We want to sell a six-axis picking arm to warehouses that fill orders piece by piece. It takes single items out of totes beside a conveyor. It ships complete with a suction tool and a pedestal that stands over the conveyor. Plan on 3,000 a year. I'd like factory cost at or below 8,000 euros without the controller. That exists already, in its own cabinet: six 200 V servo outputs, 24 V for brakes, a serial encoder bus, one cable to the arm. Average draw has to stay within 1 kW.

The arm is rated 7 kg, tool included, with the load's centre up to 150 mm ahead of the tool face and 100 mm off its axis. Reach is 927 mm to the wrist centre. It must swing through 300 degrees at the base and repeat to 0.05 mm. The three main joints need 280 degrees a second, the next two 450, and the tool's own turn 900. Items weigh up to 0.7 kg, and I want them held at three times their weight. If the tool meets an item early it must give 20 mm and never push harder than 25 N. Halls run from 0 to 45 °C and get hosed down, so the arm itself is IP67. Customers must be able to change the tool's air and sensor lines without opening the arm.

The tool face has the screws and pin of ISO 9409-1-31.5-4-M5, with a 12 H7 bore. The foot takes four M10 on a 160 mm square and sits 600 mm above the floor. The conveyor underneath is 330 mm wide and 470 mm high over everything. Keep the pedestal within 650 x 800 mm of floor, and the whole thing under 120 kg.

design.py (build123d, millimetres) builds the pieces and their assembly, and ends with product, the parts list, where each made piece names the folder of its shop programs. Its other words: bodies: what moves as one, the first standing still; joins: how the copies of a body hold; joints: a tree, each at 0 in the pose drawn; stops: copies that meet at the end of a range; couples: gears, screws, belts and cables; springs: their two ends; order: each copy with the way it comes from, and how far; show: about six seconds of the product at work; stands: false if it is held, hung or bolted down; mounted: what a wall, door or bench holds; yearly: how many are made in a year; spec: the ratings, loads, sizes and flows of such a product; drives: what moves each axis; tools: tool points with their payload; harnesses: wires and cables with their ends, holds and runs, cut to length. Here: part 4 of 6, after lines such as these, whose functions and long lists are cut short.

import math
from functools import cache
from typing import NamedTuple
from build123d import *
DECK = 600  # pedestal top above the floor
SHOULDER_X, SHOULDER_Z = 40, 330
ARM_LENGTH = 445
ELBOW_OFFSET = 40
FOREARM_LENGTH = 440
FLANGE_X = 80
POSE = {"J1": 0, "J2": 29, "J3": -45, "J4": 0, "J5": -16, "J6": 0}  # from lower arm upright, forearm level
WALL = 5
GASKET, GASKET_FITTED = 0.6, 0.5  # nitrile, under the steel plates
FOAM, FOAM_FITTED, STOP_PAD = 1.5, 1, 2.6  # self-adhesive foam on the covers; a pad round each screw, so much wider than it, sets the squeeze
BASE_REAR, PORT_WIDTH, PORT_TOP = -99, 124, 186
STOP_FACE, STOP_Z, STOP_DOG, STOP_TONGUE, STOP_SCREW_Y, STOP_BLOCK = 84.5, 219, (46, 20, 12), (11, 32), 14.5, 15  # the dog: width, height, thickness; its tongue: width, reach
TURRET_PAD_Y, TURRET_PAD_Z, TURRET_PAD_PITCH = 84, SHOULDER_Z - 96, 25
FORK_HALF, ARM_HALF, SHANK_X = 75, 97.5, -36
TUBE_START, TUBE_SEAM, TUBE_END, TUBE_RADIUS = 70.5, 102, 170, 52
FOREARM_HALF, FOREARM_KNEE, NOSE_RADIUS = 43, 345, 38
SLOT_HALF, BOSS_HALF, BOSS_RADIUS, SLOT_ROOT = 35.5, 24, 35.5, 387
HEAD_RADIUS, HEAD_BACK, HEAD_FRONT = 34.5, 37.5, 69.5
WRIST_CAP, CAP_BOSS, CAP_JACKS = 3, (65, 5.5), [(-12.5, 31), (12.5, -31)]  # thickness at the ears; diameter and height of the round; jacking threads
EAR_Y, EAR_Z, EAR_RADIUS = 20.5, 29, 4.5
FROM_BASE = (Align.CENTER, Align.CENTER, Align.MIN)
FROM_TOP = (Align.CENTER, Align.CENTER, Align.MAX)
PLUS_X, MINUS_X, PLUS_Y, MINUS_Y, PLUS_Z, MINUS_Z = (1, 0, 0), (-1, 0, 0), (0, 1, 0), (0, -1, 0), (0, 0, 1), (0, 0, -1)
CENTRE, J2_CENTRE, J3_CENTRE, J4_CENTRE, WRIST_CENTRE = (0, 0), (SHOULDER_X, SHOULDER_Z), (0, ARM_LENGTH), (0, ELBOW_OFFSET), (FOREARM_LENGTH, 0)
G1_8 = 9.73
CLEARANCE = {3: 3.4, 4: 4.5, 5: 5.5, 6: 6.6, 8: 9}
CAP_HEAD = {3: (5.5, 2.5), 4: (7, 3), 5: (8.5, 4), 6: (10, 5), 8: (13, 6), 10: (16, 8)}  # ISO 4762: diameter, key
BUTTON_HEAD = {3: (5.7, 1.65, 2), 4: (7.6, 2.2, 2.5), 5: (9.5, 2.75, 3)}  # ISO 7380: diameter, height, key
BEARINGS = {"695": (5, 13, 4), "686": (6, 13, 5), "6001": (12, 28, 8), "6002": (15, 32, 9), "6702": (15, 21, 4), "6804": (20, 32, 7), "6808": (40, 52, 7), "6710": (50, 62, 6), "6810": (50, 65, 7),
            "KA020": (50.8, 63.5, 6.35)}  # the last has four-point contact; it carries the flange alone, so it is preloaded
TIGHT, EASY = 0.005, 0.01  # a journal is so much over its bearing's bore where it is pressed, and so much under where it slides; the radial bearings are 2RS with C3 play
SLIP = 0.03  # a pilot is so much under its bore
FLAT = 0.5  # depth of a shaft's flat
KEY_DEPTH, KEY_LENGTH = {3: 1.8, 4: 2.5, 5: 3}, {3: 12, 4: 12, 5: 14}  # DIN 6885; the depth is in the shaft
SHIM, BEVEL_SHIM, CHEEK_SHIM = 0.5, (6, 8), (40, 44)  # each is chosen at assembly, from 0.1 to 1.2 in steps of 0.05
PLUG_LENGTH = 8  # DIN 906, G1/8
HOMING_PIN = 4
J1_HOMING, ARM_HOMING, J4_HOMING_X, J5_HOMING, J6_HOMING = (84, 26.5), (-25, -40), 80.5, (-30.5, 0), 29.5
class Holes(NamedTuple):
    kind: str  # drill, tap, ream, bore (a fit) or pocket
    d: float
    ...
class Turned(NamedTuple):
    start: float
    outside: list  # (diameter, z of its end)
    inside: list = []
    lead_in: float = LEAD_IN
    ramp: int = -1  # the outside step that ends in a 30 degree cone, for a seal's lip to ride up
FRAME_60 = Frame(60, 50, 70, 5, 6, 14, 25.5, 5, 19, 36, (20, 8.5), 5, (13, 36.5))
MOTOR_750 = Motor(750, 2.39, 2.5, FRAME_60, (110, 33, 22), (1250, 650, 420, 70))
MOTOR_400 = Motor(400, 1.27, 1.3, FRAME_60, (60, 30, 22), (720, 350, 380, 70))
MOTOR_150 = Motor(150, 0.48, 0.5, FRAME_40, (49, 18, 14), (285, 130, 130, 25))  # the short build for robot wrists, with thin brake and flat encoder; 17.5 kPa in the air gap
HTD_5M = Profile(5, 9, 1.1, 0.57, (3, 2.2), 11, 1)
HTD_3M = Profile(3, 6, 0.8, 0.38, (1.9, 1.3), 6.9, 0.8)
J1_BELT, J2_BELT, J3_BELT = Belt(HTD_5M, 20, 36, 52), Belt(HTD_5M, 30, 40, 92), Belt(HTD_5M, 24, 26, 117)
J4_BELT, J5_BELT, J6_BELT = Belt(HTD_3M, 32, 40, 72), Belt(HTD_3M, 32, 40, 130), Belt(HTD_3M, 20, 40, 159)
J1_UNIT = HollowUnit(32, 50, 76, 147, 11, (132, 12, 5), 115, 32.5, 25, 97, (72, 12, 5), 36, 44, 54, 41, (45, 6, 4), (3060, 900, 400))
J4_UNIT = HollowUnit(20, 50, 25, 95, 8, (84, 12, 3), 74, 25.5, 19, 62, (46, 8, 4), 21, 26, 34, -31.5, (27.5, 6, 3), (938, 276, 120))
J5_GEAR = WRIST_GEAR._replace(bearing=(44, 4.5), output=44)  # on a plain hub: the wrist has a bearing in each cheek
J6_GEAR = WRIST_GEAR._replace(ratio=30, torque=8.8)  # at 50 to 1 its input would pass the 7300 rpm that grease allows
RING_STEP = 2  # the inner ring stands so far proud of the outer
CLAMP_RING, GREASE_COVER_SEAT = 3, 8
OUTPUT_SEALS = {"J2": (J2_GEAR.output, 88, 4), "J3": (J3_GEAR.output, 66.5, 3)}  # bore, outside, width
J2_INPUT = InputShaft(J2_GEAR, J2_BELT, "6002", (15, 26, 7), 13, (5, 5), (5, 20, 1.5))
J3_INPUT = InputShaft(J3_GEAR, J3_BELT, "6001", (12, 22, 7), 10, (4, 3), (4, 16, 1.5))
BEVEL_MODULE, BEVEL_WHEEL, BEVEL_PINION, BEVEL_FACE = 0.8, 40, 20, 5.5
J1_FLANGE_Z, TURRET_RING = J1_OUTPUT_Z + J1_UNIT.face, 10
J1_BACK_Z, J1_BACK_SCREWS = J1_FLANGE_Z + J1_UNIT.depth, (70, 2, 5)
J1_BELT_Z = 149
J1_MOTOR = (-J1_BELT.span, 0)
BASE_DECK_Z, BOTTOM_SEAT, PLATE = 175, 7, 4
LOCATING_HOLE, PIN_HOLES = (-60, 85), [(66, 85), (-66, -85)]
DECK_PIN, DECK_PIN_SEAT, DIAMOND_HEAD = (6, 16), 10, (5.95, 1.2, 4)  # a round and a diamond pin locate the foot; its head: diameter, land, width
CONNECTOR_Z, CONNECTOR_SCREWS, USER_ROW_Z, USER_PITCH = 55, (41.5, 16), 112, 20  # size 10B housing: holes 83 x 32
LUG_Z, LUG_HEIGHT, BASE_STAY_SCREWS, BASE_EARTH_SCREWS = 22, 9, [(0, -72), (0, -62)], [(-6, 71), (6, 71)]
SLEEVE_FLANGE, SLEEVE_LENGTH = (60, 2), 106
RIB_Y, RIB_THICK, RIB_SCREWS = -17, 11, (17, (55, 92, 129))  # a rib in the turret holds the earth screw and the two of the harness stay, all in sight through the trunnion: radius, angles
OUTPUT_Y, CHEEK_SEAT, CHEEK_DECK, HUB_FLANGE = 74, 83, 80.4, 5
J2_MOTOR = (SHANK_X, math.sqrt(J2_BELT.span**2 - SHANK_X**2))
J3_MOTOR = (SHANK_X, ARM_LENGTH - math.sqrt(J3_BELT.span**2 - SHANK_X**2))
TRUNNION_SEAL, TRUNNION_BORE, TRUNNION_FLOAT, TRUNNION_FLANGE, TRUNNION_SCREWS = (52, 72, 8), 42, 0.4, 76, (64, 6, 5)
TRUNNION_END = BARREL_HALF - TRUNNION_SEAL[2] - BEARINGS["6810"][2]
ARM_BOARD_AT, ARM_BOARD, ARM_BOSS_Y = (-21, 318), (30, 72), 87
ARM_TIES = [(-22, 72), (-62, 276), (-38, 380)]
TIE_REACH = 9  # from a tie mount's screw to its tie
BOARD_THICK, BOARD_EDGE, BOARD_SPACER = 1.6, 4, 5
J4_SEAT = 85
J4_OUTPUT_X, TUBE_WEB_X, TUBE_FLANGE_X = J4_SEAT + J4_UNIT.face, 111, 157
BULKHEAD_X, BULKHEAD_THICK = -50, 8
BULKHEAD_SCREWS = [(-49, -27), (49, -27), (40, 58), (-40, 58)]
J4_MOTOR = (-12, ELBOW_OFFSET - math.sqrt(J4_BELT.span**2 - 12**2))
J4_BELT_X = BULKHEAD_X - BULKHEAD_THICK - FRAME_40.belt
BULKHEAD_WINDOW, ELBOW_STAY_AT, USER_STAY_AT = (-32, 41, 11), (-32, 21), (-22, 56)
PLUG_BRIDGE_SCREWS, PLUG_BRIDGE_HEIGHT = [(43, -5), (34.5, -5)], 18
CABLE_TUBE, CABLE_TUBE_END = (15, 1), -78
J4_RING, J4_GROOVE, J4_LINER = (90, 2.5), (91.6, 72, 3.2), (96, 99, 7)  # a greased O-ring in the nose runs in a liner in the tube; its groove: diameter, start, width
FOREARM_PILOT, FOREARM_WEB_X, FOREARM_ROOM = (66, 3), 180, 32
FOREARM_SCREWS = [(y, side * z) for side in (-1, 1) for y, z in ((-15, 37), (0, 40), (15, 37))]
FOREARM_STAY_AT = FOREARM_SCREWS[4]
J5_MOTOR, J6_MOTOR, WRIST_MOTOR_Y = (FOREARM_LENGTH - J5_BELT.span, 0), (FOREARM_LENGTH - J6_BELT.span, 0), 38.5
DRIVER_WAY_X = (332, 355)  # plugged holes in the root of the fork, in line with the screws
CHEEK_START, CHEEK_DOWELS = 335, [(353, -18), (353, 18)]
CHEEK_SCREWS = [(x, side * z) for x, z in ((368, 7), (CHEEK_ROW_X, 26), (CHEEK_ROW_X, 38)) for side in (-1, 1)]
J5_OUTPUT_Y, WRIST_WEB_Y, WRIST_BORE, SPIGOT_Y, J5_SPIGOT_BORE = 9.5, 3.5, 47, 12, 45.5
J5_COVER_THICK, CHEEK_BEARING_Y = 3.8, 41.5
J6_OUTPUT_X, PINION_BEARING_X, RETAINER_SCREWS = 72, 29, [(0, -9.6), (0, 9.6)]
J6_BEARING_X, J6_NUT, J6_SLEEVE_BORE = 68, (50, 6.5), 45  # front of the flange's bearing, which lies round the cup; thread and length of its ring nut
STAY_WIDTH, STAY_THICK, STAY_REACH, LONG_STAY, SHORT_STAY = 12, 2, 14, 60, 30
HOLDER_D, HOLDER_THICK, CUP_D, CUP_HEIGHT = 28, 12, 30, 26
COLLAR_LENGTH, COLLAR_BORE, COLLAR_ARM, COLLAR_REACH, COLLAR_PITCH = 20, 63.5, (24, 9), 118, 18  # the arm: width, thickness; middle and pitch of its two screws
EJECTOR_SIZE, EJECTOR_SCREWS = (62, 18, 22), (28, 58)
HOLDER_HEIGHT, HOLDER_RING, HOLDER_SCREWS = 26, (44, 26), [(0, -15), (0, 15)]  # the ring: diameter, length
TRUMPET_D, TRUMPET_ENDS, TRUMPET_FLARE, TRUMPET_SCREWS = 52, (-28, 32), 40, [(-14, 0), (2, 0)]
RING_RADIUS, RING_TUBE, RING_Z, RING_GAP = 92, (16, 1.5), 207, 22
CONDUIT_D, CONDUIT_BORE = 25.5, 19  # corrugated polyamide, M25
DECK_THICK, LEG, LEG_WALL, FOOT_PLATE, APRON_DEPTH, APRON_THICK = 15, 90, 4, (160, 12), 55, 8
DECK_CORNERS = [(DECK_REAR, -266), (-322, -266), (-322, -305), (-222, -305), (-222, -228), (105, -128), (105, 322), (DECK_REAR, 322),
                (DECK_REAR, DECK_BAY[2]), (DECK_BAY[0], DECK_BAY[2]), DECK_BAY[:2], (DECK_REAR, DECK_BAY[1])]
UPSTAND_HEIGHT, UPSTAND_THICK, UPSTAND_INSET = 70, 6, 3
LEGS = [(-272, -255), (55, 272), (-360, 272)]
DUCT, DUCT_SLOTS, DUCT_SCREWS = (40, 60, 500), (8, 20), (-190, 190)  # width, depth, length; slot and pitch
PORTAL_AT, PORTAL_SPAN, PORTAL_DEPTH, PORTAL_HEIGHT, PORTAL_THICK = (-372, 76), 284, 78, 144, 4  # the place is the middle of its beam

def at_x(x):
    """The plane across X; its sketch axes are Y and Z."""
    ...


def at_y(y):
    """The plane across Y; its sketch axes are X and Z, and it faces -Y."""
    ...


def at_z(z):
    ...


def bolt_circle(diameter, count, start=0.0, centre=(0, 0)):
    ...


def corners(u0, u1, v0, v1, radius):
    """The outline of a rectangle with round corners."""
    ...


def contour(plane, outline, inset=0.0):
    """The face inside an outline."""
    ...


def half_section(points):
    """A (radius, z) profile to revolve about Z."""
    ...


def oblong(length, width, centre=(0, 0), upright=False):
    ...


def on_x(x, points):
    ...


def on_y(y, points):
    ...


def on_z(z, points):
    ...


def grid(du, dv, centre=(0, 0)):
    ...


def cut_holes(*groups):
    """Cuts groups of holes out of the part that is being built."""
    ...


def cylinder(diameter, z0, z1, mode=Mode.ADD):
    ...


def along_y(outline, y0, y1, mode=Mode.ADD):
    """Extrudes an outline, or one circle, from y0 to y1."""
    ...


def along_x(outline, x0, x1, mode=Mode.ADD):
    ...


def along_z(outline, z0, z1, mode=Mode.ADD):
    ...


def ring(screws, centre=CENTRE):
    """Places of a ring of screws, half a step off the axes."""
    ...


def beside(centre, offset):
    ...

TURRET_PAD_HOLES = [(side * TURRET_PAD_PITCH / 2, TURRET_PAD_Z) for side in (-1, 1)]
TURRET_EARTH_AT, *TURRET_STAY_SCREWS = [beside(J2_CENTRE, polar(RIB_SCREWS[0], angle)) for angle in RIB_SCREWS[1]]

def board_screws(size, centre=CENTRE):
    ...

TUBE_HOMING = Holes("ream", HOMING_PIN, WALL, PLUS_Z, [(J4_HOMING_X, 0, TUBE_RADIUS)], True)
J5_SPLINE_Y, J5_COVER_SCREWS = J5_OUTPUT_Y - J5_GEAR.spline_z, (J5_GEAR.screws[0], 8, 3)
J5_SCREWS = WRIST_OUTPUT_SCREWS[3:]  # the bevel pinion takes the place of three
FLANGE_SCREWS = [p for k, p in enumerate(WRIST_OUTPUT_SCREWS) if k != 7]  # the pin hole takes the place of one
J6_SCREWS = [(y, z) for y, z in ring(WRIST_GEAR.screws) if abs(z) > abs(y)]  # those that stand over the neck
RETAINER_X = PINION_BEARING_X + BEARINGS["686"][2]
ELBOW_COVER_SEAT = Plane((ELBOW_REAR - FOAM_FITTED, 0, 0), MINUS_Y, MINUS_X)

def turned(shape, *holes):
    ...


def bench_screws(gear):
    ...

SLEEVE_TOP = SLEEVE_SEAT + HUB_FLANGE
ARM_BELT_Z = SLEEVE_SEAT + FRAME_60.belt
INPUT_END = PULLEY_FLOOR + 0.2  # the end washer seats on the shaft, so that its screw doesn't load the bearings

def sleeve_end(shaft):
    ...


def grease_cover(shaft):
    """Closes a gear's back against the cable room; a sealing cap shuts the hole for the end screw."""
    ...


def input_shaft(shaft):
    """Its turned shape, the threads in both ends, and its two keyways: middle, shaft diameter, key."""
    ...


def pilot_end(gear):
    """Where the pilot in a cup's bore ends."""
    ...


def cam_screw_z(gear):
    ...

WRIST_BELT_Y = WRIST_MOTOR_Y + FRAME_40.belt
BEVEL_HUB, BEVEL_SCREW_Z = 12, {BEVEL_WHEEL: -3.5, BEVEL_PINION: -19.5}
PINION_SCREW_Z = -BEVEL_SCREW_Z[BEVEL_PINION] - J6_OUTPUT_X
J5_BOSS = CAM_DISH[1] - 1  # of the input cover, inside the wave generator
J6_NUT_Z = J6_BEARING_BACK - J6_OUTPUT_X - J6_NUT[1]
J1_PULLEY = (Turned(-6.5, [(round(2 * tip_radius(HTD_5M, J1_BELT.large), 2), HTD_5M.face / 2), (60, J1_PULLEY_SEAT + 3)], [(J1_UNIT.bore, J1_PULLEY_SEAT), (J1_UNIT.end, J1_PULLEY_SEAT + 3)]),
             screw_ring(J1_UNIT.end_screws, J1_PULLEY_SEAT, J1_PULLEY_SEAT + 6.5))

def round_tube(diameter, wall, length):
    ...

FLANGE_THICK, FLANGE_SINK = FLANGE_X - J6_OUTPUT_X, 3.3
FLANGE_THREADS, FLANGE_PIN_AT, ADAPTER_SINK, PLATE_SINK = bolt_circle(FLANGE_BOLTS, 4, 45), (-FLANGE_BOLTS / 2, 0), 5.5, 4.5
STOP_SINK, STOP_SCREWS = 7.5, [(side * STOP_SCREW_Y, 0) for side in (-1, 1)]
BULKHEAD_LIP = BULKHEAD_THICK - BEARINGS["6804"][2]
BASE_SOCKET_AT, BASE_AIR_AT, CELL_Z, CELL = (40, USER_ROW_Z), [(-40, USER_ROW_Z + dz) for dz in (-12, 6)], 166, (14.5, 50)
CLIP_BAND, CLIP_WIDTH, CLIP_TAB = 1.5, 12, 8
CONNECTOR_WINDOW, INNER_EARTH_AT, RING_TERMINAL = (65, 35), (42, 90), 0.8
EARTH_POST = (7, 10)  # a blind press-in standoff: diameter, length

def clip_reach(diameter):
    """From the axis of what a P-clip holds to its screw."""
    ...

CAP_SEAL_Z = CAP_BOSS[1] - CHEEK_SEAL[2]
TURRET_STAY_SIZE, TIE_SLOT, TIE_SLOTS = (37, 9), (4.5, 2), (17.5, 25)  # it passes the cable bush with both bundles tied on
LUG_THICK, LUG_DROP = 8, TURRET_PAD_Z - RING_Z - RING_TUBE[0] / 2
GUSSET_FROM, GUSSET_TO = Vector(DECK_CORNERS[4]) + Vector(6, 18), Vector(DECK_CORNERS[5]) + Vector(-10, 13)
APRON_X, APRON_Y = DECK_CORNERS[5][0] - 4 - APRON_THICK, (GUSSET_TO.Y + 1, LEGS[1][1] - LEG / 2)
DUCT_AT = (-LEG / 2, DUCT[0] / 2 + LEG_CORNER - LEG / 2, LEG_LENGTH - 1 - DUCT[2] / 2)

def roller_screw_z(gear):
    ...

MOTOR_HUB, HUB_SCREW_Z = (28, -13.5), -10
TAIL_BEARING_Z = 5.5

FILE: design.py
# ---------------------------------------------------------------- bought: fasteners
def cut_socket(key, top, depth):
    with BuildSketch(at_z(top)) as hexagon:
        RegularPolygon(key / 2, 6, major_radius=False)
    extrude(hexagon.sketch, amount=-depth, mode=Mode.SUBTRACT)


def hexagon(flats, z0, z1):
    with BuildSketch(at_z(z0)) as sketch:
        RegularPolygon(flats / 2, 6, major_radius=False)
    extrude(sketch.sketch, amount=z1 - z0)


def make_cap_screw(size, length):
    head, key = CAP_HEAD[size]
    with BuildPart() as screw:
        cylinder(head, 0, size)
        cylinder(size, -length, 0)
        cut_socket(key, size, 0.55 * size)
    return screw.part


def make_button_screw(size, length):
    head, height, key = BUTTON_HEAD[size]
    with BuildPart() as screw:
        cylinder(head, 0, height)
        fillet(screw.edges().sort_by(Axis.Z)[-1], 0.85 * height)
        cylinder(size, -length, 0)
        cut_socket(key, height, 0.6 * height)
    return screw.part


def make_set_screw(size, length):
    with BuildPart() as screw:
        cylinder(size, -length, 0)
        chamfer(screw.edges().sort_by(Axis.Z)[0], size / 6)
        cut_socket(size / 2, 0, size / 2)
    return screw.part


def make_nut():
    with BuildPart() as nut:
        hexagon(10, 0, 5.2)
        cylinder(9, 5.2, 7)
        Hole(3)
    return nut.part


def make_washer(bore, outside, thick):
    return round_tube(outside, (outside - bore) / 2, thick)


def make_dowel(diameter, length):
    return turned(Turned(0, [(diameter, length)]))


def make_diamond_pin():
    """Its head is relieved along X, toward the round pin."""
    (diameter, length), (head, land, width) = DECK_PIN, DIAMOND_HEAD
    with BuildPart() as pin:
        cylinder(diameter + SLIP, 0, DECK_PIN_SEAT - 0.5)
        with BuildSketch(at_z(DECK_PIN_SEAT - 0.5)):
            Circle(head / 2)
            Polygon((width / 2, 0), (land / 2, head / 2), (-land / 2, head / 2), (-width / 2, 0), (-land / 2, -head / 2), (land / 2, -head / 2), mode=Mode.INTERSECT)
        extrude(amount=length - DECK_PIN_SEAT + 0.5)
    return pin.part


def make_pipe_plug():
    with BuildPart() as plug:
        cylinder(G1_8, -PLUG_LENGTH, 0)
        cut_socket(5, 0, 4)
    return plug.part


def make_homing_plug():
    return turned(Turned(-3.5, [(HOMING_PIN, 0), (7, 1.5)]))


def make_earth_post():
    diameter, length = EARTH_POST
    with BuildPart() as post:
        cylinder(diameter, -length, 0)
        cut_holes(EARTH_POST_THREAD)
    return post.part


EARTH_POST_THREAD = Holes("drill", 4, 6.5, PLUS_Z, [(0, 0, 0)])


def make_cable_duct():
    """Its back lies on z = 0; it runs along Y."""
    (width, depth, length), (slot, pitch) = DUCT, DUCT_SLOTS
    with BuildPart() as duct:
        Box(width, length, depth, align=FROM_BASE)
        with Locations((0, 0, 2)):
            Box(width - 4, length, depth, align=FROM_BASE, mode=Mode.SUBTRACT)
        with Locations((0, 0, 12)), GridLocations(0, pitch, 1, length // pitch - 1):
            Box(width, slot, depth - 18, align=FROM_BASE, mode=Mode.SUBTRACT)
        cut_holes(Holes("drill", CLEARANCE[5], 2, MINUS_Z, [(0, y, 0) for y in DUCT_SCREWS]))
    return duct.part


def make_duct_lid():
    width, depth, length = DUCT
    with BuildPart() as lid_strip:
        with Locations((0, 0, depth + 1.5)):
            Box(width + 3, length, 7, align=FROM_TOP)
        with Locations((0, 0, depth)):
            Box(width, length, 7, align=FROM_TOP, mode=Mode.SUBTRACT)
    return lid_strip.part


def make_key(size):
    with BuildPart() as key:
        along_y(oblong(KEY_LENGTH[size], size, upright=True), 0, size)
    return key.part


def make_p_clip(diameter, screw):
    """Its screw hole is the origin; the loop lies on -X and runs along Y."""
    reach, radius = clip_reach(diameter), diameter / 2 + CLIP_BAND
    with BuildPart() as clip:
        with BuildSketch(Plane.XZ):
            with Locations((-reach, 0)):
                Rectangle(reach + 6, 2 * CLIP_BAND, align=Align.MIN)
            with Locations((-reach, radius + 0.05)):
                Circle(radius)
                Circle(diameter / 2, mode=Mode.SUBTRACT)
        extrude(amount=CLIP_WIDTH / 2, both=True)
        Hole(CLEARANCE[screw] / 2)
    return clip.part


HOLDER_THREADS, TRUMPET_THREADS = (Holes("drill", 5, 9, MINUS_Z, on_z(0, points)) for points in (HOLDER_SCREWS, TRUMPET_SCREWS))


def make_conduit_holder():
    """Its foot lies on z = 0, and the conduit runs along X."""
    diameter, length = HOLDER_RING
    with BuildPart() as holder:
        along_z(corners(-length / 2, length / 2, 1 - diameter / 2, diameter / 2 - 1, 3), 0, 16)
        along_x([(0, HOLDER_HEIGHT, diameter / 2)], -length / 2, length / 2)
        along_x(corners(-6, 6, HOLDER_HEIGHT, HOLDER_HEIGHT + diameter / 2 + 6, 2), 4 - length / 2, length / 2 - 4)  # latch
        along_x([(0, HOLDER_HEIGHT, CONDUIT_D / 2)], -length / 2, length / 2, Mode.SUBTRACT)
        cut_holes(HOLDER_THREADS)
    return holder.part


def make_conduit_trumpet():
    """Grips the conduit at x = 0; the flared mouth keeps it from kinking."""
    (rear, front), bore, outside, land = TRUMPET_ENDS, CONDUIT_D / 2, TRUMPET_D / 2 - 0.5, 5
    mouth = bore + TRUMPET_FLARE - math.sqrt(TRUMPET_FLARE**2 - (front - land) ** 2)
    with BuildPart() as trumpet:
        along_x([(0, HOLDER_HEIGHT, outside)], rear, front)
        fillet(trumpet.edges().sort_by(Axis.X)[0], 6)
        along_z(corners(rear + 7, 10, -18, 18, 3), 0, 16)
        with BuildSketch(at_z(HOLDER_HEIGHT)):
            with BuildLine():
                Polyline((front, mouth), (front, 0), (rear, 0), (rear, bore + 5), (-2 * land, bore + 2), (-2 * land, bore), (land, bore))
                RadiusArc((land, bore), (front, mouth), -TRUMPET_FLARE)
            make_face()
        revolve(axis=Axis((0, 0, HOLDER_HEIGHT), PLUS_X), mode=Mode.SUBTRACT)
        cut_holes(TRUMPET_THREADS)
    return trumpet.part


TIE_MOUNT = 5


def make_tie_mount():
    """Its screw hole is the origin; the tie passes under the saddle, along X."""
    with BuildPart() as mount:
        along_z(corners(-4, TIE_REACH + 4, -4.5, 4.5, 2), 0, 1.5)
        along_z(corners(TIE_REACH - 4, TIE_REACH + 4, -4.5, 4.5, 2), 0, TIE_MOUNT)
        with Locations((TIE_REACH, 0, 1.5)):
            Box(10, 4.4, 1.8, align=FROM_BASE, mode=Mode.SUBTRACT)
        Hole(CLEARANCE[3] / 2)
    return mount.part


# ---------------------------------------------------------------- bought: connectors and air parts
SOCKET_FLANGE, SOCKET_HEIGHT, HOOD_HEIGHT, INSERT_Z, UNION_TAIL = 4, 36, 62, 24, 9


def make_main_socket():
    """A rectangular heavy-duty bulkhead housing with its insert and locking levers."""
    (du, dv), (width, height) = CONNECTOR_SCREWS, CONNECTOR_WINDOW
    with BuildPart() as socket:
        along_z(corners(-du - 5, du + 5, -dv - 5.7, dv + 5.7, 4), 0, SOCKET_FLANGE)
        along_z(corners(-width / 2 - 4, width / 2 + 4, -height / 2 - 4, height / 2 + 4, 5), 0, SOCKET_HEIGHT)
        along_z(corners(-width / 2, width / 2, -height / 2, height / 2, 3), 0, INSERT_Z, Mode.SUBTRACT)
        for side in (-1, 1):
            along_z(corners(-26, 26, *sorted((side * (height / 2 + 3), side * (height / 2 + 12))), 3), 14, SOCKET_HEIGHT - 2)
        with Locations(*grid(du, dv)):
            Hole(CLEARANCE[4] / 2)
    return socket.part


def make_main_plug():
    width, height = CONNECTOR_WINDOW
    outline = corners(-width / 2 - 4, width / 2 + 4, -height / 2 - 4, height / 2 + 4, 6)
    with BuildPart() as hood:
        loft([contour(at_z(SOCKET_HEIGHT + z), outline, inset) for z, inset in ((0, 0), (HOOD_HEIGHT - 8, 1), (HOOD_HEIGHT, 5))], ruled=True)
        hexagon(28, SOCKET_HEIGHT + HOOD_HEIGHT, SOCKET_HEIGHT + HOOD_HEIGHT + 8)
        cylinder(25, SOCKET_HEIGHT + HOOD_HEIGHT, SOCKET_HEIGHT + HOOD_HEIGHT + 20)
    return hood.part


def make_user_socket():
    with BuildPart() as socket:
        hexagon(16, 0, 4)
        cylinder(12, -8, 0)
        cylinder(14, 0, 14)
        cylinder(10.8, 8, 14, Mode.SUBTRACT)
        cylinder(8, 8, 13)
    return socket.part


def make_air_fitting(tube, through=False):
    """A push-in fitting on a 1/8 thread; a bulkhead union takes a tube at both ends."""
    with BuildPart() as fitting:
        hexagon(12, 0, 5)
        cylinder(tube + 5.5, 0, 14)
        cylinder(G1_8, -6, 0)
        if through:
            cylinder(8.5, -UNION_TAIL, 0)
        Hole(tube / 2)
    return fitting.part


def make_vacuum_sensor():
    with BuildPart() as sensor:
        hexagon(12, 0, 6)
        cylinder(11, 0, 24)
        cylinder(G1_8, -6, 0)
    return sensor.part


EJECTOR_THREADS = Holes("drill", 4, 8, MINUS_Z, [(along, 0, 0) for along in EJECTOR_SCREWS])
EJECTOR_START = 12


def make_ejector():
    length, width, height = EJECTOR_SIZE
    with BuildPart() as ejector:
        along_z(corners(EJECTOR_START, EJECTOR_START + length, -width / 2, width / 2, 2), 0, height)
        along_x([(0, height / 2, 8)], EJECTOR_START + length, EJECTOR_START + length + 46)  # silencer
        along_y([(EJECTOR_START + 9, height / 2 + 3, 5.5)], -width / 2 - 8, width / 2 + 8)  # supply and vacuum ports
        cut_holes(EJECTOR_THREADS)
    return ejector.part


def make_cup_fitting():
    with BuildPart() as fitting:
        hexagon(14, 0, 5)
        cylinder(G1_8, -7.5, 0)
        cylinder(8, 0, 11)
        Hole(1.75)
    return fitting.part


def make_suction_cup():
    outside = [(6, 5), (6, 11), (13.8, 16.6), (13.8, 17.9), (9.6, 23.5), (CUP_D / 2, 5 + CUP_HEIGHT)]
    with BuildPart() as cup:
        revolve(half_section(outside + [(r - 2, z) for r, z in reversed(outside)]), Axis.Z)
    return cup.part


def make_cell():
    with BuildPart() as cell:
        along_y([(0, 0, CELL[0] / 2)], -CELL[1] / 2, CELL[1] / 2)
    return cell.part


# ---------------------------------------------------------------- places, bodies, joins and the order of assembly
BASE = Pos(0, 0, DECK)
TURRET = BASE * Rot(0, 0, POSE["J1"])
ARM = TURRET * Pos(SHOULDER_X, 0, SHOULDER_Z) * Rot(0, POSE["J2"], 0)
ELBOW = ARM * Pos(0, 0, ARM_LENGTH) * Rot(0, -POSE["J3"], 0)
FOREARM = ELBOW * Pos(0, 0, ELBOW_OFFSET) * Rot(POSE["J4"], 0, 0)
WRIST = FOREARM * Pos(FOREARM_LENGTH, 0, 0) * Rot(0, -POSE["J5"], 0)
FLANGE = WRIST * Pos(FLANGE_X, 0, 0) * Rot(POSE["J6"], 0, 0)
FLIP, SIDEWAYS = Rot(180, 0, 0), Rot(0, 90, 0)

PLACES, PLACE_OF, BODIES, JOINS = {}, {}, {"base": []}, []
ROTOR_JOINTS, COUPLES, MOTORS = [], [], {}


def seat(link, origin, out, x=None):
    """A place on a link, with its z pointing out of the face."""
    return link * Plane(origin, x or (PLUS_Y if abs(out[0]) else PLUS_X), out).location


def point(place, *local):
    return [round(v, 3) for v in (place * Pos(*local)).position]


def way(place, local=PLUS_Z):
    return [round(v, 6) for v in (place * Pos(*local)).position - place.position]


def put(piece, body, *places):
    """Adds copies of a piece to a body, and gives their names."""
    names = []
    for place in places:
        PLACES.setdefault(piece, []).append(place)
        names.append(f"{piece}-{len(PLACES[piece])}")
        PLACE_OF[names[-1]] = place
    BODIES.setdefault(body, []).extend(names)
    return names


def step(names, side=PLUS_Z, travel=60):
    """The copies come in from that side of their own place."""
    return {"put": names, "from": way(PLACE_OF[names[0]], side), "travel": travel}


def fit(piece, body, place, side=PLUS_Z, travel=60, **joins):
    """Puts one copy; press="Housing-1" joins it to another."""
    names = put(piece, body, place)
    JOINS.extend([names[0], other, kind] for kind, other in joins.items())
    return step(names, side, travel)


def last(piece):
    return f"{piece}-{len(PLACES[piece])}"


def screws(size, length, body, place, points, kind="Cap", travel=0):
    return step(put(f"{kind} screw M{size}x{length}", body, *[place * Pos(*p[:2]) for p in points]), PLUS_Z, travel or length + 4)


def led_in(opening, *steps):
    """One by one, the copies come through an opening (points, from the inside out) and then straight onto their seats."""
    led = []
    for straight in steps:
        for name in straight["put"]:
            start = PLACE_OF[name].position
            stations = [start, start + Vector(straight["from"]) * straight["travel"], *map(Vector, opening)]
            led.append({"put": [name], "path": [[round(v, 3) for v in b - a] for a, b in zip(stations, stations[1:])]})
    return led


def group(name, steps, direction, travel):
    return [{"group": name, "steps": steps}, {"put": [f"@{name}"], "from": direction, "travel": travel}]


def bearing(name, place, outer_body, inner_body, housing, side=PLUS_Z, travel=40):
    """It is pressed into the housing; without one, its rings are clamped."""
    rings = put(f"Bearing {name} outer ring", outer_body, place) + put(f"Bearing {name} inner ring", inner_body, place)
    if housing:
        JOINS.append([rings[0], housing, "press"])
    return step(rings, side, travel)


def journal(shaft, *bearing_steps):
    """The inner rings of those bearings sit tight on the shaft."""
    JOINS.extend([rings["put"][1], shaft, "press"] for rings in bearing_steps)


def set_screw(size, length, body, place, tip):
    """A radial set screw on +X of the place, with its tip at that radius."""
    return fit(f"Set screw M{size}x{length}", body, place * Pos(tip + length, 0, 0) * SIDEWAYS, PLUS_Z, 20)


def hub_screws(length, body, place):
    """The two set screws of a hub on a 6 mm shaft; they hold 3.7 N m, against 1.5 at most."""
    return [set_screw(3, length, body, place * Rot(0, 0, turn), 3 - FLAT) for turn in (0, 90)]


def rotor_joint(name, on, place):
    ROTOR_JOINTS.append({"name": name, "type": "hinge", "on": on, "moves": name, "at": point(place, 0, 0, 0), "axis": way(place)})


def reducer_couple(axis, ratio, cam, output):
    COUPLES.append({"follows": f"{axis} input", "drive": axis, "ratio": ratio, "between": [cam, output], "unit": True})


def pulley_name(profile, teeth, bore):
    return f"Pulley {profile.pitch}M {teeth}T bore {bore}"


def motor_drive(axis, motor, belt, link, flange, gear_axis, wheel, driven=None, turn=0, hung=False, travel=180):
    """A motor is built on its plate with its pulley, set on the link, and slid in the slots to tension its belt."""
    frame, rotor, name = motor.frame, f"{axis} motor", f"Motor {motor.watts} W"
    local = (flange.inverse() * gear_axis).position
    run = flange * Pos(0, 0, frame.belt) * Rot(0, 0, math.degrees(math.atan2(local.Y, local.X)))
    pulley, case = run * Rot(0, 0, belt.teeth % 2 * 180 / belt.small), flange * Rot(0, 0, turn)
    parts = [put(f"{name} {part}", link, case)[0] for part in ("stator", "brake", "encoder")] + put(f"{name} rotor", rotor, pulley * Pos(0, 0, -frame.belt))
    large = frame is FRAME_60
    bench = [fit("Large motor plate" if large else "Small motor plate", link, flange),
             step(parts, MINUS_Z),
             screws(frame.screw, 12 if large else 8, link, flange * Pos(0, 0, -frame.flange) * FLIP, bolt_circle(frame.bolts, 4, 45)),
             fit(pulley_name(belt.profile, belt.small, frame.shaft), rotor, pulley),
             set_screw(4, 6, rotor, pulley * Pos(0, 0, HUB_SCREW_Z), frame.shaft / 2) if large else set_screw(3, 3, rotor, pulley, frame.shaft / 2)]
    heads = flange * FLIP if hung else flange * Pos(0, 0, frame.plate)
    loop = put(f"{axis} belt", link, run * Pos(belt.span, 0, 0))
    rotor_joint(rotor, link, flange)
    COUPLES.append({"follows": rotor, "drive": driven or f"{axis} input", "between": [bench[3]["put"][0], wheel], "belt": loop[0]})
    MOTORS[axis] = motor, case, parts
    # The endless belt is hooked on the motor's pulley and slid onto the open side of the other before the plate is screwed down
    return [*group(f"{axis} motor set", bench, way(flange, MINUS_X if hung else PLUS_Z), travel), screws(4, 12 if large else 10, link, heads, grid(*frame.ears)), {"put": loop, "in_place": "wound"}]


def hollow_unit(axis, unit, place, link, next_link, input_place=None):
    """The side where the input shaft ends stands on the link, and the other carries the next."""
    output_body, housing_body = (link, next_link)[::unit.end_side]
    parts = put(f"{axis} reducer housing", housing_body, place) + put(f"{axis} reducer output", output_body, place) + put(f"{axis} reducer input", f"{axis} input", input_place or place)
    rotor_joint(f"{axis} input", link, place)
    reducer_couple(axis, *((unit.ratio + 1, parts[2], parts[0]) if unit.end_side > 0 else (-unit.ratio, parts[2], parts[1])))
    return step(parts)


def cup_stack(axis, gear, fixed, turning, housing_body, output_body):
    """Bench steps: the cup goes on its pilot, and the circular spline over it while it is still round. The wave generator is turned in last."""
    size, boss = gear.boss_screws[2], -gear.bearing[1] - gear.boss[1] - CLAMP_RING
    rings = put(f"{axis} output bearing outer ring", housing_body, fixed) + put(f"{axis} output bearing inner ring", output_body, turning)
    rings += put(f"{axis} output seal", housing_body, fixed * Pos(0, 0, -RING_STEP - OUTPUT_SEALS[axis][2]))
    return [step(rings), fit(f"{axis} flexspline", output_body, turning, MINUS_Z), fit(f"{axis} clamp ring", output_body, turning * Pos(0, 0, boss), MINUS_Z),
            screws(size, {6: 16, 8: 20}[size], output_body, turning * Pos(0, 0, boss) * FLIP, ring(gear.boss_screws)),
            fit(f"{axis} gear spacer", housing_body, fixed * Pos(0, 0, gear.spline_z), MINUS_Z),
            fit(f"{axis} circular spline", housing_body, fixed, MINUS_Z),
            screws(gear.screws[2], gear.screw_lengths[1], housing_body, fixed * Pos(0, 0, roller_screw_z(gear)), bench_screws(gear))]


def barrel_gear(axis, shaft, casting, body, link, centre, arm_centre):
    """The gear stack of J2 or J3 goes into its barrel from +Y; the trunnion's bearing and seal from -Y."""
    gear = shaft.gear
    fixed, turning = seat(link, on_y(OUTPUT_Y, [centre])[0], PLUS_Y), seat(ARM, on_y(OUTPUT_Y, [arm_centre])[0], PLUS_Y)
    far = seat(link, on_y(-TRUNNION_END, [centre])[0], MINUS_Y)
    bench = cup_stack(axis, gear, fixed, turning, body, "lower arm")
    bench.append(fit(f"{axis} wave generator", f"{axis} input", arm_input(arm_centre), MINUS_Z))
    return [fit(f"{axis} grease cover", body, fixed * Pos(0, 0, gear.seat_z), travel=90, glue=casting),
            *group(f"{axis} gear", bench, way(fixed), 90),
            screws(gear.screws[2], gear.screw_lengths[0], body, fixed * Pos(0, 0, roller_screw_z(gear)), ring(gear.screws)),
            bearing("6810", far, body, "lower arm", casting),
            fit("Trunnion seal", body, far * Pos(0, 0, BEARINGS["6810"][2]), press=casting)]


def arm_input(centre):
    """The place of an input shaft on the lower arm, with its x pointing away from its motor."""
    motor = J2_MOTOR if centre == CENTRE else J3_MOTOR
    return seat(ARM, on_y(OUTPUT_Y, [centre])[0], PLUS_Y, (centre[0] - motor[0], 0, centre[1] - motor[1]))


def fork_pivots(axis, shaft, centre, barrel_body):
    """Bearing sleeve and trunnion go in through the cheeks, and pin the fork to the barrel."""
    gear, body, rotor = shaft.gear, "lower arm", f"{axis} input"
    output, spin = seat(ARM, on_y(OUTPUT_Y, [centre])[0], PLUS_Y), arm_input(centre)
    far = seat(ARM, on_y(-CHEEK_SEAT, [centre])[0], MINUS_Y)
    width, (size, _, thick), sleeve = BEARINGS[shaft.bearing][2], shaft.washer, f"{axis} bearing sleeve-1"
    spindle = [fit(f"{axis} input shaft", rotor, spin), bearing(shaft.bearing, output * Pos(0, 0, sleeve_end(shaft)), body, rotor, sleeve, travel=80)]
    # The inner bearing is pressed onto the bare shaft. The outer one goes on by both its rings, with the shaft's end on the anvil.
    bench = [fit(f"{axis} bearing sleeve", body, output),
             fit(f"{axis} input seal", body, output * Pos(0, 0, sleeve_end(shaft) + width + 0.5), press=sleeve),
             *group(f"{axis} spindle", spindle, way(output, MINUS_Z), 80),
             bearing(shaft.bearing, output * Pos(0, 0, SLEEVE_TOP - width), body, rotor, sleeve)]
    journal(f"{axis} input shaft-1", spindle[1], bench[-1])
    keys = [fit(f"Key {key}x{key}", rotor, spin * Pos(0, d / 2 - KEY_DEPTH[key], z), PLUS_Y, 8, press=f"{axis} input shaft-1") for z, d, key in input_shaft(shaft)[2]]
    wheel = spin * Pos(0, 0, ARM_BELT_Z)
    # The pulley goes on with its set screw, which is then tightened from the motor's side, between two of the sleeve's screws.
    pulley = [fit(pulley_name(HTD_5M, shaft.belt.large, shaft.end), rotor, wheel), set_screw(4, 6, rotor, wheel * Pos(0, 0, HUB_SCREW_Z), (shaft.end - EASY) / 2)]
    steps = [*group(f"{axis} input set", bench + keys, way(output), 110),
             screws(gear.output_screws[2], 25, body, output * Pos(0, 0, SLEEVE_TOP), ring(gear.output_screws)),
             *group(f"{axis} pulley", pulley, way(output), 60)]
    for end in (spin * Pos(0, 0, INPUT_END), spin * Pos(0, 0, gear.seat_z - gear.hub[1]) * FLIP):
        steps += [fit(f"End washer M{size}", rotor, end, travel=120), screws(size, 10, rotor, end * Pos(0, 0, thick), [CENTRE], "Button")]
    cover = f"{axis} grease cover-1"
    steps.append(fit(f"{axis} sealing cap", barrel_body, PLACE_OF[cover] * Pos(0, 0, grease_cover(shaft).start), MINUS_Z, 120, press=cover))
    rotor_joint(rotor, body, output)
    reducer_couple(axis, -gear.ratio - 1, f"{axis} wave generator-1", f"{axis} flexspline-1" if axis == "J2" else f"{axis} circular spline-1")
    return steps + [fit("Trunnion", body, far), screws(5, 12, body, far * Pos(0, 0, HUB_FLANGE), ring(TRUNNION_SCREWS)),
                    fit("Cable bush", body, far * Pos(0, 0, HUB_FLANGE), press=last("Trunnion")),
                    fit("Homing plug", body, seat(ARM, on_y(-FORK_HALF - WALL, [beside(centre, ARM_HOMING)])[0], MINUS_Y), press="Lower arm-1")]


def lid(piece, seal, body, face, thick, points, size, length, seal_face=None, fittings=()):
    """The foam gasket is stuck to the cover on the bench, over its stop pads; the screws draw the pads down on the casting."""
    bench = [fit(piece, body, face * Pos(0, 0, FOAM_FITTED))]
    bench += [fit(seal, body, seal_face or face * Pos(0, 0, FOAM_FITTED - FOAM), PLUS_Z if seal_face else MINUS_Z, glue=last(piece)), *fittings]
    return [*group(last(piece).lower(), bench, way(face), 60), screws(size, length, body, face * Pos(0, 0, FOAM_FITTED + thick), points)]


def board(piece, size, body, face, length):
    return [step(put("Board spacer", body, *[face * Pos(*p) for p in board_screws(size)])),
            fit(piece, body, face * Pos(0, 0, BOARD_SPACER)),
            screws(3, length, body, face * Pos(0, 0, BOARD_SPACER + BOARD_THICK), board_screws(size))]


def bolted(length, grip, body, head, points):
    """M6 screws through a grip, with lock nuts."""
    return [screws(6, length, body, head, points), step(put("Lock nut M6", body, *[head * Pos(*p, -grip) * FLIP for p in points]), PLUS_Z, 14)]


def conduit_clip(body, face, length, grip=0):
    head = face * Pos(0, 0, 2 * CLIP_BAND)
    return [fit("Conduit clip", body, face, travel=20), *(bolted(length, grip + 2 * CLIP_BAND, body, head, [CENTRE]) if grip else [screws(6, length, body, head, [CENTRE])])]


def pedestal():
    deck, under = "Pedestal deck-1", BASE * Pos(0, 0, -DECK_THICK)
    along, duct = GUSSET_TO - GUSSET_FROM, seat(Pos(*LEGS[0], FOOT_PLATE[1]), DUCT_AT, MINUS_X)
    steps = [fit("Pedestal deck", "base", under)]
    for x, y in LEGS:  # MAG fillet welds
        steps += [fit("Pedestal leg", "base", Pos(x, y, FOOT_PLATE[1]), MINUS_Z, weld=deck)]
        steps += [fit("Pedestal foot", "base", Pos(x, y, 0), MINUS_Z, weld=last("Pedestal leg"))]
    JOINS.append(["Pedestal apron-1", "Pedestal leg-2", "weld"])
    return steps + [fit("Pedestal apron", "base", seat(under, (APRON_X, APRON_Y[0], 0), PLUS_X), MINUS_Y, weld=deck),
                    fit("Pedestal gusset", "base", seat(under, GUSSET_FROM, (along.Y, -along.X, 0), tuple(along)), MINUS_Y, weld=deck),
                    fit("Deck upstand", "base", seat(BASE, (*beside(DECK_CORNERS[0], (UPSTAND_INSET, UPSTAND_INSET)), 0), PLUS_X), PLUS_Y, weld=deck),
                    fit("Cable portal", "base", PORTAL_PLACE, PLUS_Y, weld=deck),
                    *[fit(pin, "base", seat(BASE, (x, y, -DECK_PIN_SEAT), PLUS_Z, (x, y, 0)), press=deck) for pin, (x, y) in zip(("Dowel 6x16", "Diamond pin"), PIN_HOLES)],
                    fit("Cable duct", "base", duct), screws(5, 10, "base", duct * Pos(0, 0, 2), [(0, z) for z in DUCT_SCREWS], "Button")]


PORTAL_PLACE = seat(BASE, (*PORTAL_AT, 0), PLUS_X)
BOTTOM_TOP = BASE * Pos(0, 0, BOTTOM_SEAT - GASKET_FITTED)

PORT_INSIDE = BASE * at_x(BASE_REAR - GASKET_FITTED).location
PORT_OUTSIDE = PORT_INSIDE * Pos(0, 0, -PLATE)
MAIN_SOCKET = PORT_OUTSIDE * Pos(0, CONNECTOR_Z) * FLIP
BULKHEAD = ELBOW * at_x(BULKHEAD_X - BULKHEAD_THICK).location
ELBOW_COVER = ELBOW * ELBOW_COVER_SEAT.location
TOOL = seat(FLANGE, (0, 0, 0), PLUS_X, PLUS_Z)


def swivel():
    """The reducer is screwed into the turret on the bench, and then onto the base through its open bottom."""
    unit, back, pulley = TURRET * Pos(0, 0, J1_FLANGE_Z) * FLIP, TURRET * Pos(0, 0, J1_BACK_Z), BASE * Pos(0, 0, J1_BELT_Z)
    gear = [hollow_unit("J1", J1_UNIT, unit, "base", "turret"),
            fit("J1 cable sleeve", "turret", back * Pos(0, 0, -SLEEVE_FLANGE[1]), travel=120),
            step(put("End washer M5", "turret", *[back * Pos(*at) for at in ring(J1_BACK_SCREWS)])),
            screws(5, 10, "turret", back * Pos(0, 0, J2_INPUT.washer[2]), ring(J1_BACK_SCREWS), "Button")]
    pads = [seat(TURRET, (0, side * TURRET_PAD_Y, TURRET_PAD_Z), (0, side, 0), (-side, 0, 0)) for side in (-1, 1)]
    hoop = [fit("Guide bow", "turret", TURRET * Pos(0, 0, RING_Z) * FLIP), fit("Guide bow", "turret", TURRET * Pos(0, 0, RING_Z), PLUS_Y, weld="Guide bow-1"),
            *[fit("Ring lug", "turret", pad, PLUS_Y, weld=f"Guide bow-{k}") for k, pad in enumerate(pads, 1)]]
    dog = seat(TURRET, (STOP_FACE, 0, STOP_Z), PLUS_X)
    head = [fit("Turret", "turret", TURRET), *group("guide ring", hoop, MINUS_Z, 70),
            *[screws(6, 16, "turret", pad * Pos(0, 0, LUG_THICK), [(x, 0) for x, _ in TURRET_PAD_HOLES]) for pad in pads],
            fit("Stop dog", "turret", dog), screws(8, 16, "turret", dog * Pos(0, 0, STOP_DOG[2] - STOP_SINK), STOP_SCREWS),
            *group("J1 gear", gear, MINUS_Z, 120), screws(5, 20, "turret", unit * Pos(0, 0, J1_UNIT.thick), ring(J1_UNIT.screws))]
    hanger = BASE * Pos(0, 0, LUG_Z - STAY_THICK)
    return [fit("Base", "base", BASE), *group("turret", head, PLUS_Z, 80),
            screws(5, 20, "base", BASE * Pos(0, 0, BASE_DECK_Z) * FLIP, ring(J1_UNIT.output_screws), travel=200),
            fit("J1 input pulley", "J1 input", pulley, MINUS_Z, 180),
            screws(4, 35, "J1 input", pulley * Pos(0, 0, J1_PULLEY[0].start) * FLIP, ring(J1_UNIT.end_screws)),
            *motor_drive("J1", MOTOR_400, J1_BELT, "base", BASE * Pos(*J1_MOTOR, J1_BELT_Z - FRAME_60.belt), unit, "J1 input pulley-1", hung=True),
            fit("Base harness stay", "base", hanger * Pos(*BASE_STAY_SCREWS[0]) * Rot(0, 0, 90), MINUS_Z, 70),
            screws(4, 10, "base", hanger * Rot(0, 180, 0), BASE_STAY_SCREWS, "Button"),
            *[fit("Earth screw M4", "base", BASE * Pos(*at, LUG_Z - RING_TERMINAL) * FLIP) for at in BASE_EARTH_SCREWS]]


def shoulder_and_elbow():
    steps = barrel_gear("J2", J2_INPUT, "Turret-1", "turret", TURRET, J2_CENTRE, CENTRE)
    steps += [fit("Lower arm", "lower arm", ARM, travel=160), *fork_pivots("J2", J2_INPUT, CENTRE, "turret")]
    elbow = [fit("Elbow housing", "elbow", ELBOW), *barrel_gear("J3", J3_INPUT, "Elbow housing-1", "elbow", ELBOW, CENTRE, J3_CENTRE)]
    steps += [*group("elbow", elbow, way(ARM), 160), *fork_pivots("J3", J3_INPUT, J3_CENTRE, "elbow")]
    for axis, motor, shaft, at, centre, toward in (("J2", MOTOR_750, J2_INPUT, J2_MOTOR, CENTRE, PLUS_Z), ("J3", MOTOR_400, J3_INPUT, J3_MOTOR, J3_CENTRE, MINUS_Z)):
        wheel = last(pulley_name(HTD_5M, shaft.belt.large, shaft.end))
        steps += motor_drive(axis, motor, shaft.belt, "lower arm", seat(ARM, on_y(CHEEK_SEAT, [at])[0], PLUS_Y, toward), arm_input(centre), wheel)
    return steps


def forearm_roll():
    unit = seat(ELBOW, (J4_SEAT, *J4_CENTRE), PLUS_X)
    away = (0, -J4_MOTOR[0], ELBOW_OFFSET - J4_MOTOR[1])
    end, pulley = seat(ELBOW, (J4_SEAT + J4_UNIT.end_z, *J4_CENTRE), PLUS_X, away), seat(ELBOW, (J4_BELT_X, *J4_CENTRE), MINUS_X, away)
    gear = [hollow_unit("J4", J4_UNIT, unit, "elbow", "forearm", end * Pos(0, 0, -J4_UNIT.end_z)),
            fit("J4 drive shaft", "J4 input", end, MINUS_Z),
            screws(3, 8, "J4 input", end * Pos(0, 0, -4) * FLIP, ring(J4_UNIT.end_screws))]
    bulkhead = [fit("J4 bulkhead", "elbow", BULKHEAD), bearing("6804", BULKHEAD * Pos(*J4_CENTRE, BULKHEAD_LIP), "elbow", "J4 input", "J4 bulkhead-1")]
    for piece, at in (("Short harness stay", ELBOW_STAY_AT), ("Long harness stay", USER_STAY_AT)):  # screwed from the rear, so they come out with their ties
        foot = BULKHEAD * Pos(*at, -STAY_THICK) * Rot(0, 0, 90)
        bulkhead += [fit(piece, "elbow", foot, MINUS_Z), screws(4, 10, "elbow", foot * FLIP, [CENTRE], "Button")]
    journal("J4 drive shaft-1", bulkhead[1])
    tube = [fit("Forearm tube", "forearm", FOREARM), fit("J4 seal liner", "forearm", seat(FOREARM, (TUBE_START, 0, 0), PLUS_X), MINUS_Z, glue="Forearm tube-1")]
    wheel, web = pulley_name(HTD_3M, J4_BELT.large, 20), FOREARM * at_x(FOREARM_WEB_X).location
    stay_foot = web * Pos(*FOREARM_STAY_AT) * Rot(0, 0, -90)
    return [fit("J4 joint seal", "elbow", seat(ELBOW, (J4_GROOVE[1] + J4_GROOVE[2] / 2, *J4_CENTRE), PLUS_X)),
            *group("J4 gear", gear, way(unit), 180), screws(3, 16, "elbow", unit * Pos(0, 0, J4_UNIT.thick), ring(J4_UNIT.screws)),
            *group("bulkhead", bulkhead, way(pulley), 60), screws(4, 16, "elbow", BULKHEAD * Rot(0, 180, 0), BULKHEAD_SCREWS),
            fit(wheel, "J4 input", pulley, press="J4 drive shaft-1"), bearing("6702", pulley * Pos(0, 0, TAIL_BEARING_Z), "J4 input", "forearm", last(wheel)),
            *motor_drive("J4", MOTOR_150, J4_BELT, "elbow", seat(ELBOW, (BULKHEAD_X - BULKHEAD_THICK, *J4_MOTOR), MINUS_X, PLUS_Z), unit, last(wheel), travel=100),
            *group("forearm tube", tube, way(unit), 200),
            screws(4, 12, "forearm", seat(FOREARM, (TUBE_WEB_X, 0, 0), PLUS_X), ring(J4_UNIT.output_screws)),
            # The cable tube is pushed through into its tail bearing, which lies in sight at the rear, and its bond sets with both ends held.
            fit("J4 cable tube", "forearm", seat(FOREARM, (CABLE_TUBE_END, 0, 0), PLUS_X), travel=260, glue="Forearm tube-1"),
            fit("Homing plug", "forearm", FOREARM * Pos(*TUBE_HOMING.at[0]), press="Forearm tube-1"),
            fit("Forearm", "forearm", FOREARM, PLUS_X),
            screws(5, 20, "forearm", web, [at for at in FOREARM_SCREWS if at != FOREARM_STAY_AT], travel=200),
            {"put": put("Short harness stay", "forearm", stay_foot), "path": [way(FOREARM, move) for move in ((28, 0, 0), (0, 0, -35), (0, 70, 0))]},
            screws(5, 25, "forearm", stay_foot * Pos(0, 0, STAY_THICK), [CENTRE], travel=200),
            step(put("Pipe plug", "forearm", *[seat(FOREARM, at, PLUS_X) for at in on_x(DRIVER_WAY_X[0] + PLUG_LENGTH + 1, FOREARM_SCREWS)]))]


def wrist_head():
    """Bench steps: the wrist with the whole J6 gear in its head."""
    gear, rotor = J6_GEAR, "J6 input"
    fixed, turning = seat(WRIST, (J6_OUTPUT_X, 0, 0), PLUS_X, MINUS_Y), TOOL * Pos(0, 0, -FLANGE_THICK)
    spin = fixed * Rot(0, 0, POSE["J5"] * BEVEL_WHEEL / BEVEL_PINION % (360 / BEVEL_PINION))
    pinion, cap = spin * Pos(0, 0, -J6_OUTPUT_X) * FLIP, WRIST * at_x(HEAD_FRONT).location
    nut = turning * Pos(0, 0, J6_NUT_Z)
    hub, *cup = wrist_cup("J6", gear, turning, "flange")
    stack = [hub, bearing("KA020", nut * Pos(0, 0, J6_NUT[1]), "wrist", "flange", None, MINUS_Z), fit("J6 ring nut", "flange", nut, MINUS_Z), *cup, *wrist_cam("J6", gear, spin, "wrist")]
    from_the_side = [way(WRIST, (-15, 0, 0)), way(WRIST, (0, -50, 0))]
    # The pinion's shim brings its heel in line with the wheel's. Its set screws are tightened through the open side when the shaft is in.
    return [fit("Wrist body", "wrist", WRIST),
            bearing("686", seat(WRIST, (PINION_BEARING_X, 0, 0), PLUS_X), "wrist", rotor, "Wrist body-1", travel=60),
            screws(4, 6, "wrist", WRIST * at_x(RETAINER_X).location, RETAINER_SCREWS, "Button", 50),
            fit("J6 circular spline", "wrist", fixed), screws(3, gear.screw_lengths[0], "wrist", fixed * Pos(0, 0, gear.spline_z), J6_SCREWS, travel=45),
            {"put": put("Bevel shim", rotor, pinion * Pos(0, 0, -PINION_BEARING_X)), "path": from_the_side},
            {"group": "pinion", "steps": [fit("Bevel pinion", rotor, pinion), *hub_screws(3, rotor, spin * Pos(0, 0, PINION_SCREW_Z))]}, {"put": ["@pinion"], "path": from_the_side},
            *group("J6 gear", stack, way(fixed), 70),
            fit("Wrist cap", "wrist", cap), fit("Wrist collar", "wrist", cap * Pos(0, 0, WRIST_CAP)), screws(3, 30, "wrist", cap * Pos(0, 0, WRIST_CAP + COLLAR_LENGTH), grid(EAR_Y, EAR_Z)),
            fit("Cheek seal", "wrist", cap * Pos(0, 0, CAP_SEAL_Z), press="Wrist cap-1"),
            *group("tool flange", [fit("Tool flange", "flange", TOOL), fit("Dowel 5x20", "flange", TOOL * Pos(*FLANGE_PIN_AT, -5.5), press="Tool flange-1")], way(TOOL), 60),
            screws(3, 10, "flange", TOOL * Pos(0, 0, -FLANGE_SINK), FLANGE_SCREWS)]


def wrist_cup(axis, gear, place, body):
    """An output hub takes the tip bearing of its input shaft, and its cup."""
    return [fit(f"{axis} output hub", body, place), bearing("695", place * Pos(0, 0, pilot_end(gear)), body, f"{axis} input", f"{axis} output hub-1", MINUS_Z),
            fit(f"{axis} flexspline", body, place, MINUS_Z), screws(3, 8, body, place * Pos(0, 0, -gear.bearing[1] - gear.boss[1]) * FLIP, ring(gear.boss_screws))]


def wrist_cam(axis, gear, place, link):
    """A wave generator is screwed to its shaft, and turned into its cup."""
    rotor = f"{axis} input"
    bench = [fit(f"{axis} input shaft", rotor, place), fit(f"{axis} wave generator", rotor, place), *hub_screws(3, rotor, place * Pos(0, 0, cam_screw_z(gear)))]
    rotor_joint(rotor, link, place)
    reducer_couple(axis, -gear.ratio, f"{axis} wave generator-1", f"{axis} flexspline-1")
    return group(f"{axis} cam", bench, way(place, MINUS_Z), 50)


def wrist_fork():
    """The wrist slides onto the forearm's spigot with its J5 cup, and the support cheek closes the fork."""
    hub, near, far = seat(WRIST, (0, J5_OUTPUT_Y, 0), MINUS_Y), *(seat(FOREARM, (FOREARM_LENGTH, side * SPIGOT_Y, 0), (0, side, 0)) for side in (1, -1))
    cup = wrist_cup("J5", J5_GEAR, hub, "wrist")
    head = [*wrist_head(), *group("J5 cup", cup, way(near), 40), screws(3, 10, "wrist", WRIST * at_y(WRIST_WEB_Y).location, J5_SCREWS, travel=60)]
    for name, seal, place, sunk in (("6710", "Wrist seal", near, 0), ("6808", "Cheek seal", far, SHIM)):
        head += [bearing(name, place * Pos(0, 0, -sunk), "wrist", "forearm", "Wrist body-1"), fit(seal, "wrist", place * Pos(0, 0, BEARINGS[name][2]), press="Wrist body-1")]
    shaft, bevel = seat(FOREARM, (FOREARM_LENGTH, 0, 0), MINUS_Y), "J6 bevel"
    wheel, pulley = pulley_name(HTD_3M, J6_BELT.large, 6), shaft * Pos(0, 0, WRIST_BELT_Y)
    cheek = [fit("Support cheek", "forearm", FOREARM),
             bearing("686", shaft * Pos(0, 0, CHEEK_BEARING_Y) * FLIP, "forearm", bevel, "Support cheek-1"),
             fit("Bevel shaft", bevel, shaft, MINUS_Z),
             bearing("686", far, "forearm", bevel, "Support cheek-1", MINUS_Z),
             fit("Cheek seal track", "forearm", far * Pos(0, 0, BEARINGS["6808"][2]), MINUS_Z, glue="Support cheek-1"),
             fit("Cheek shim", "forearm", far * Pos(0, 0, BEARINGS["6808"][2] - SHIM), MINUS_Z),  # takes the wrist's end play out
             fit("Bevel shim", bevel, far * Pos(0, 0, -SHIM), MINUS_Z),  # then sets the backlash to 0.12
             fit("Bevel wheel", bevel, shaft * FLIP), *hub_screws(3, bevel, shaft * Pos(0, 0, -BEVEL_SCREW_Z[BEVEL_WHEEL])),
             fit(wheel, bevel, pulley), *hub_screws(6, bevel, pulley)]
    journal("Bevel shaft-1", cheek[1], cheek[3])
    rotor_joint(bevel, "wrist", shaft)
    COUPLES.append({"follows": bevel, "drive": "J6 input", "ratio": -BEVEL_PINION / BEVEL_WHEEL, "between": ["Bevel wheel-1", "Bevel pinion-1"]})
    dowels = put("Dowel 4x14", "forearm", *[seat(FOREARM, p, MINUS_Y) for p in on_y(6.5 - SLOT_HALF, CHEEK_DOWELS)])
    JOINS.extend([dowel, "Forearm-1", "press"] for dowel in dowels)
    return [fit("Gear side seal track", "forearm", near * Pos(0, 0, BEARINGS["6710"][2]), MINUS_Z, glue="Forearm-1"),
            *group("wrist", head, way(shaft), 90),
            step(dowels), *group("support cheek", cheek, way(shaft), 60), screws(5, 16, "forearm", FOREARM * at_y(-FOREARM_HALF).location, CHEEK_SCREWS),
            fit("Homing plug", "forearm", seat(FOREARM, on_y(-FOREARM_HALF, [beside(WRIST_CENTRE, J5_HOMING)])[0], MINUS_Y), press="Support cheek-1"),
            *motor_drive("J6", MOTOR_150, J6_BELT, "forearm", seat(FOREARM, on_y(-WRIST_MOTOR_Y, [J6_MOTOR])[0], MINUS_Y), shaft, last(wheel), bevel, turn=90, travel=100)]


def wrist_bend():
    gear, rotor = J5_GEAR, "J5 input"
    fixed, pulley = seat(FOREARM, (FOREARM_LENGTH, J5_OUTPUT_Y, 0), MINUS_Y), seat(FOREARM, (FOREARM_LENGTH, WRIST_BELT_Y, 0), PLUS_Y, PLUS_Z)
    cover, wheel = fixed * Pos(0, 0, gear.seat_z) * FLIP, pulley_name(HTD_3M, J5_BELT.large, 6)
    lid_steps = [fit("J5 input cover", "forearm", cover), bearing("686", cover * Pos(0, 0, -J5_BOSS), "forearm", rotor, "J5 input cover-1", MINUS_Z)]
    steps = [fit("J5 circular spline", "forearm", fixed * Rot(0, 0, 180 / gear.screws[1]), MINUS_Z), *wrist_cam("J5", gear, fixed, "forearm"),
             *group("J5 cover", lid_steps, way(cover), 40), screws(3, 18, "forearm", cover * Pos(0, 0, J5_COVER_THICK), ring(J5_COVER_SCREWS)),
             fit(wheel, rotor, pulley), *hub_screws(6, rotor, pulley)]
    return steps + motor_drive("J5", MOTOR_150, J5_BELT, "forearm", seat(FOREARM, on_y(WRIST_MOTOR_Y, [J5_MOTOR])[0], PLUS_Y), fixed, last(wheel), turn=-90, travel=100)


def electrics():
    bosses, rib, rear = ARM * at_y(-ARM_BOSS_Y).location, TURRET * at_y(RIB_Y).location, BULKHEAD * FLIP
    mounts, (first, second) = [(x - TIE_REACH, z) for x, z in ARM_TIES], map(Vector, on_y(RIB_Y, TURRET_STAY_SCREWS))
    turret_stay, trunnion = seat(TURRET, first, MINUS_Y, tuple(second - first)), [point(rib, *J2_CENTRE, out) for out in (25, 110)]
    to_middle = Vector(way(turret_stay, ((TURRET_STAY_SIZE[0] - TURRET_STAY_SIZE[1]) / 2, 0, 0)))
    return [*led_in([Vector(station) - to_middle for station in trunnion], fit("Turret harness stay", "turret", turret_stay, travel=6)),
            *led_in(trunnion, screws(4, 10, "turret", rib * Pos(0, 0, STAY_THICK), TURRET_STAY_SCREWS, "Button"), fit("Earth screw M4", "turret", rib * Pos(*TURRET_EARTH_AT, RING_TERMINAL), travel=12)),
            fit("Plug bridge", "elbow", BULKHEAD * Pos(*PLUG_BRIDGE_SCREWS[0]) * Rot(0, 180, 0)), screws(4, 8, "elbow", rear * Pos(0, 0, STAY_THICK), [(y, -z) for y, z in PLUG_BRIDGE_SCREWS]),
            *board("Encoder junction board", ARM_BOARD, "lower arm", bosses * Pos(*ARM_BOARD_AT), 12),
            step(put("Tie mount", "lower arm", *[bosses * Pos(*p) for p in mounts])), screws(3, 8, "lower arm", bosses * Pos(0, 0, 1.5), mounts)]
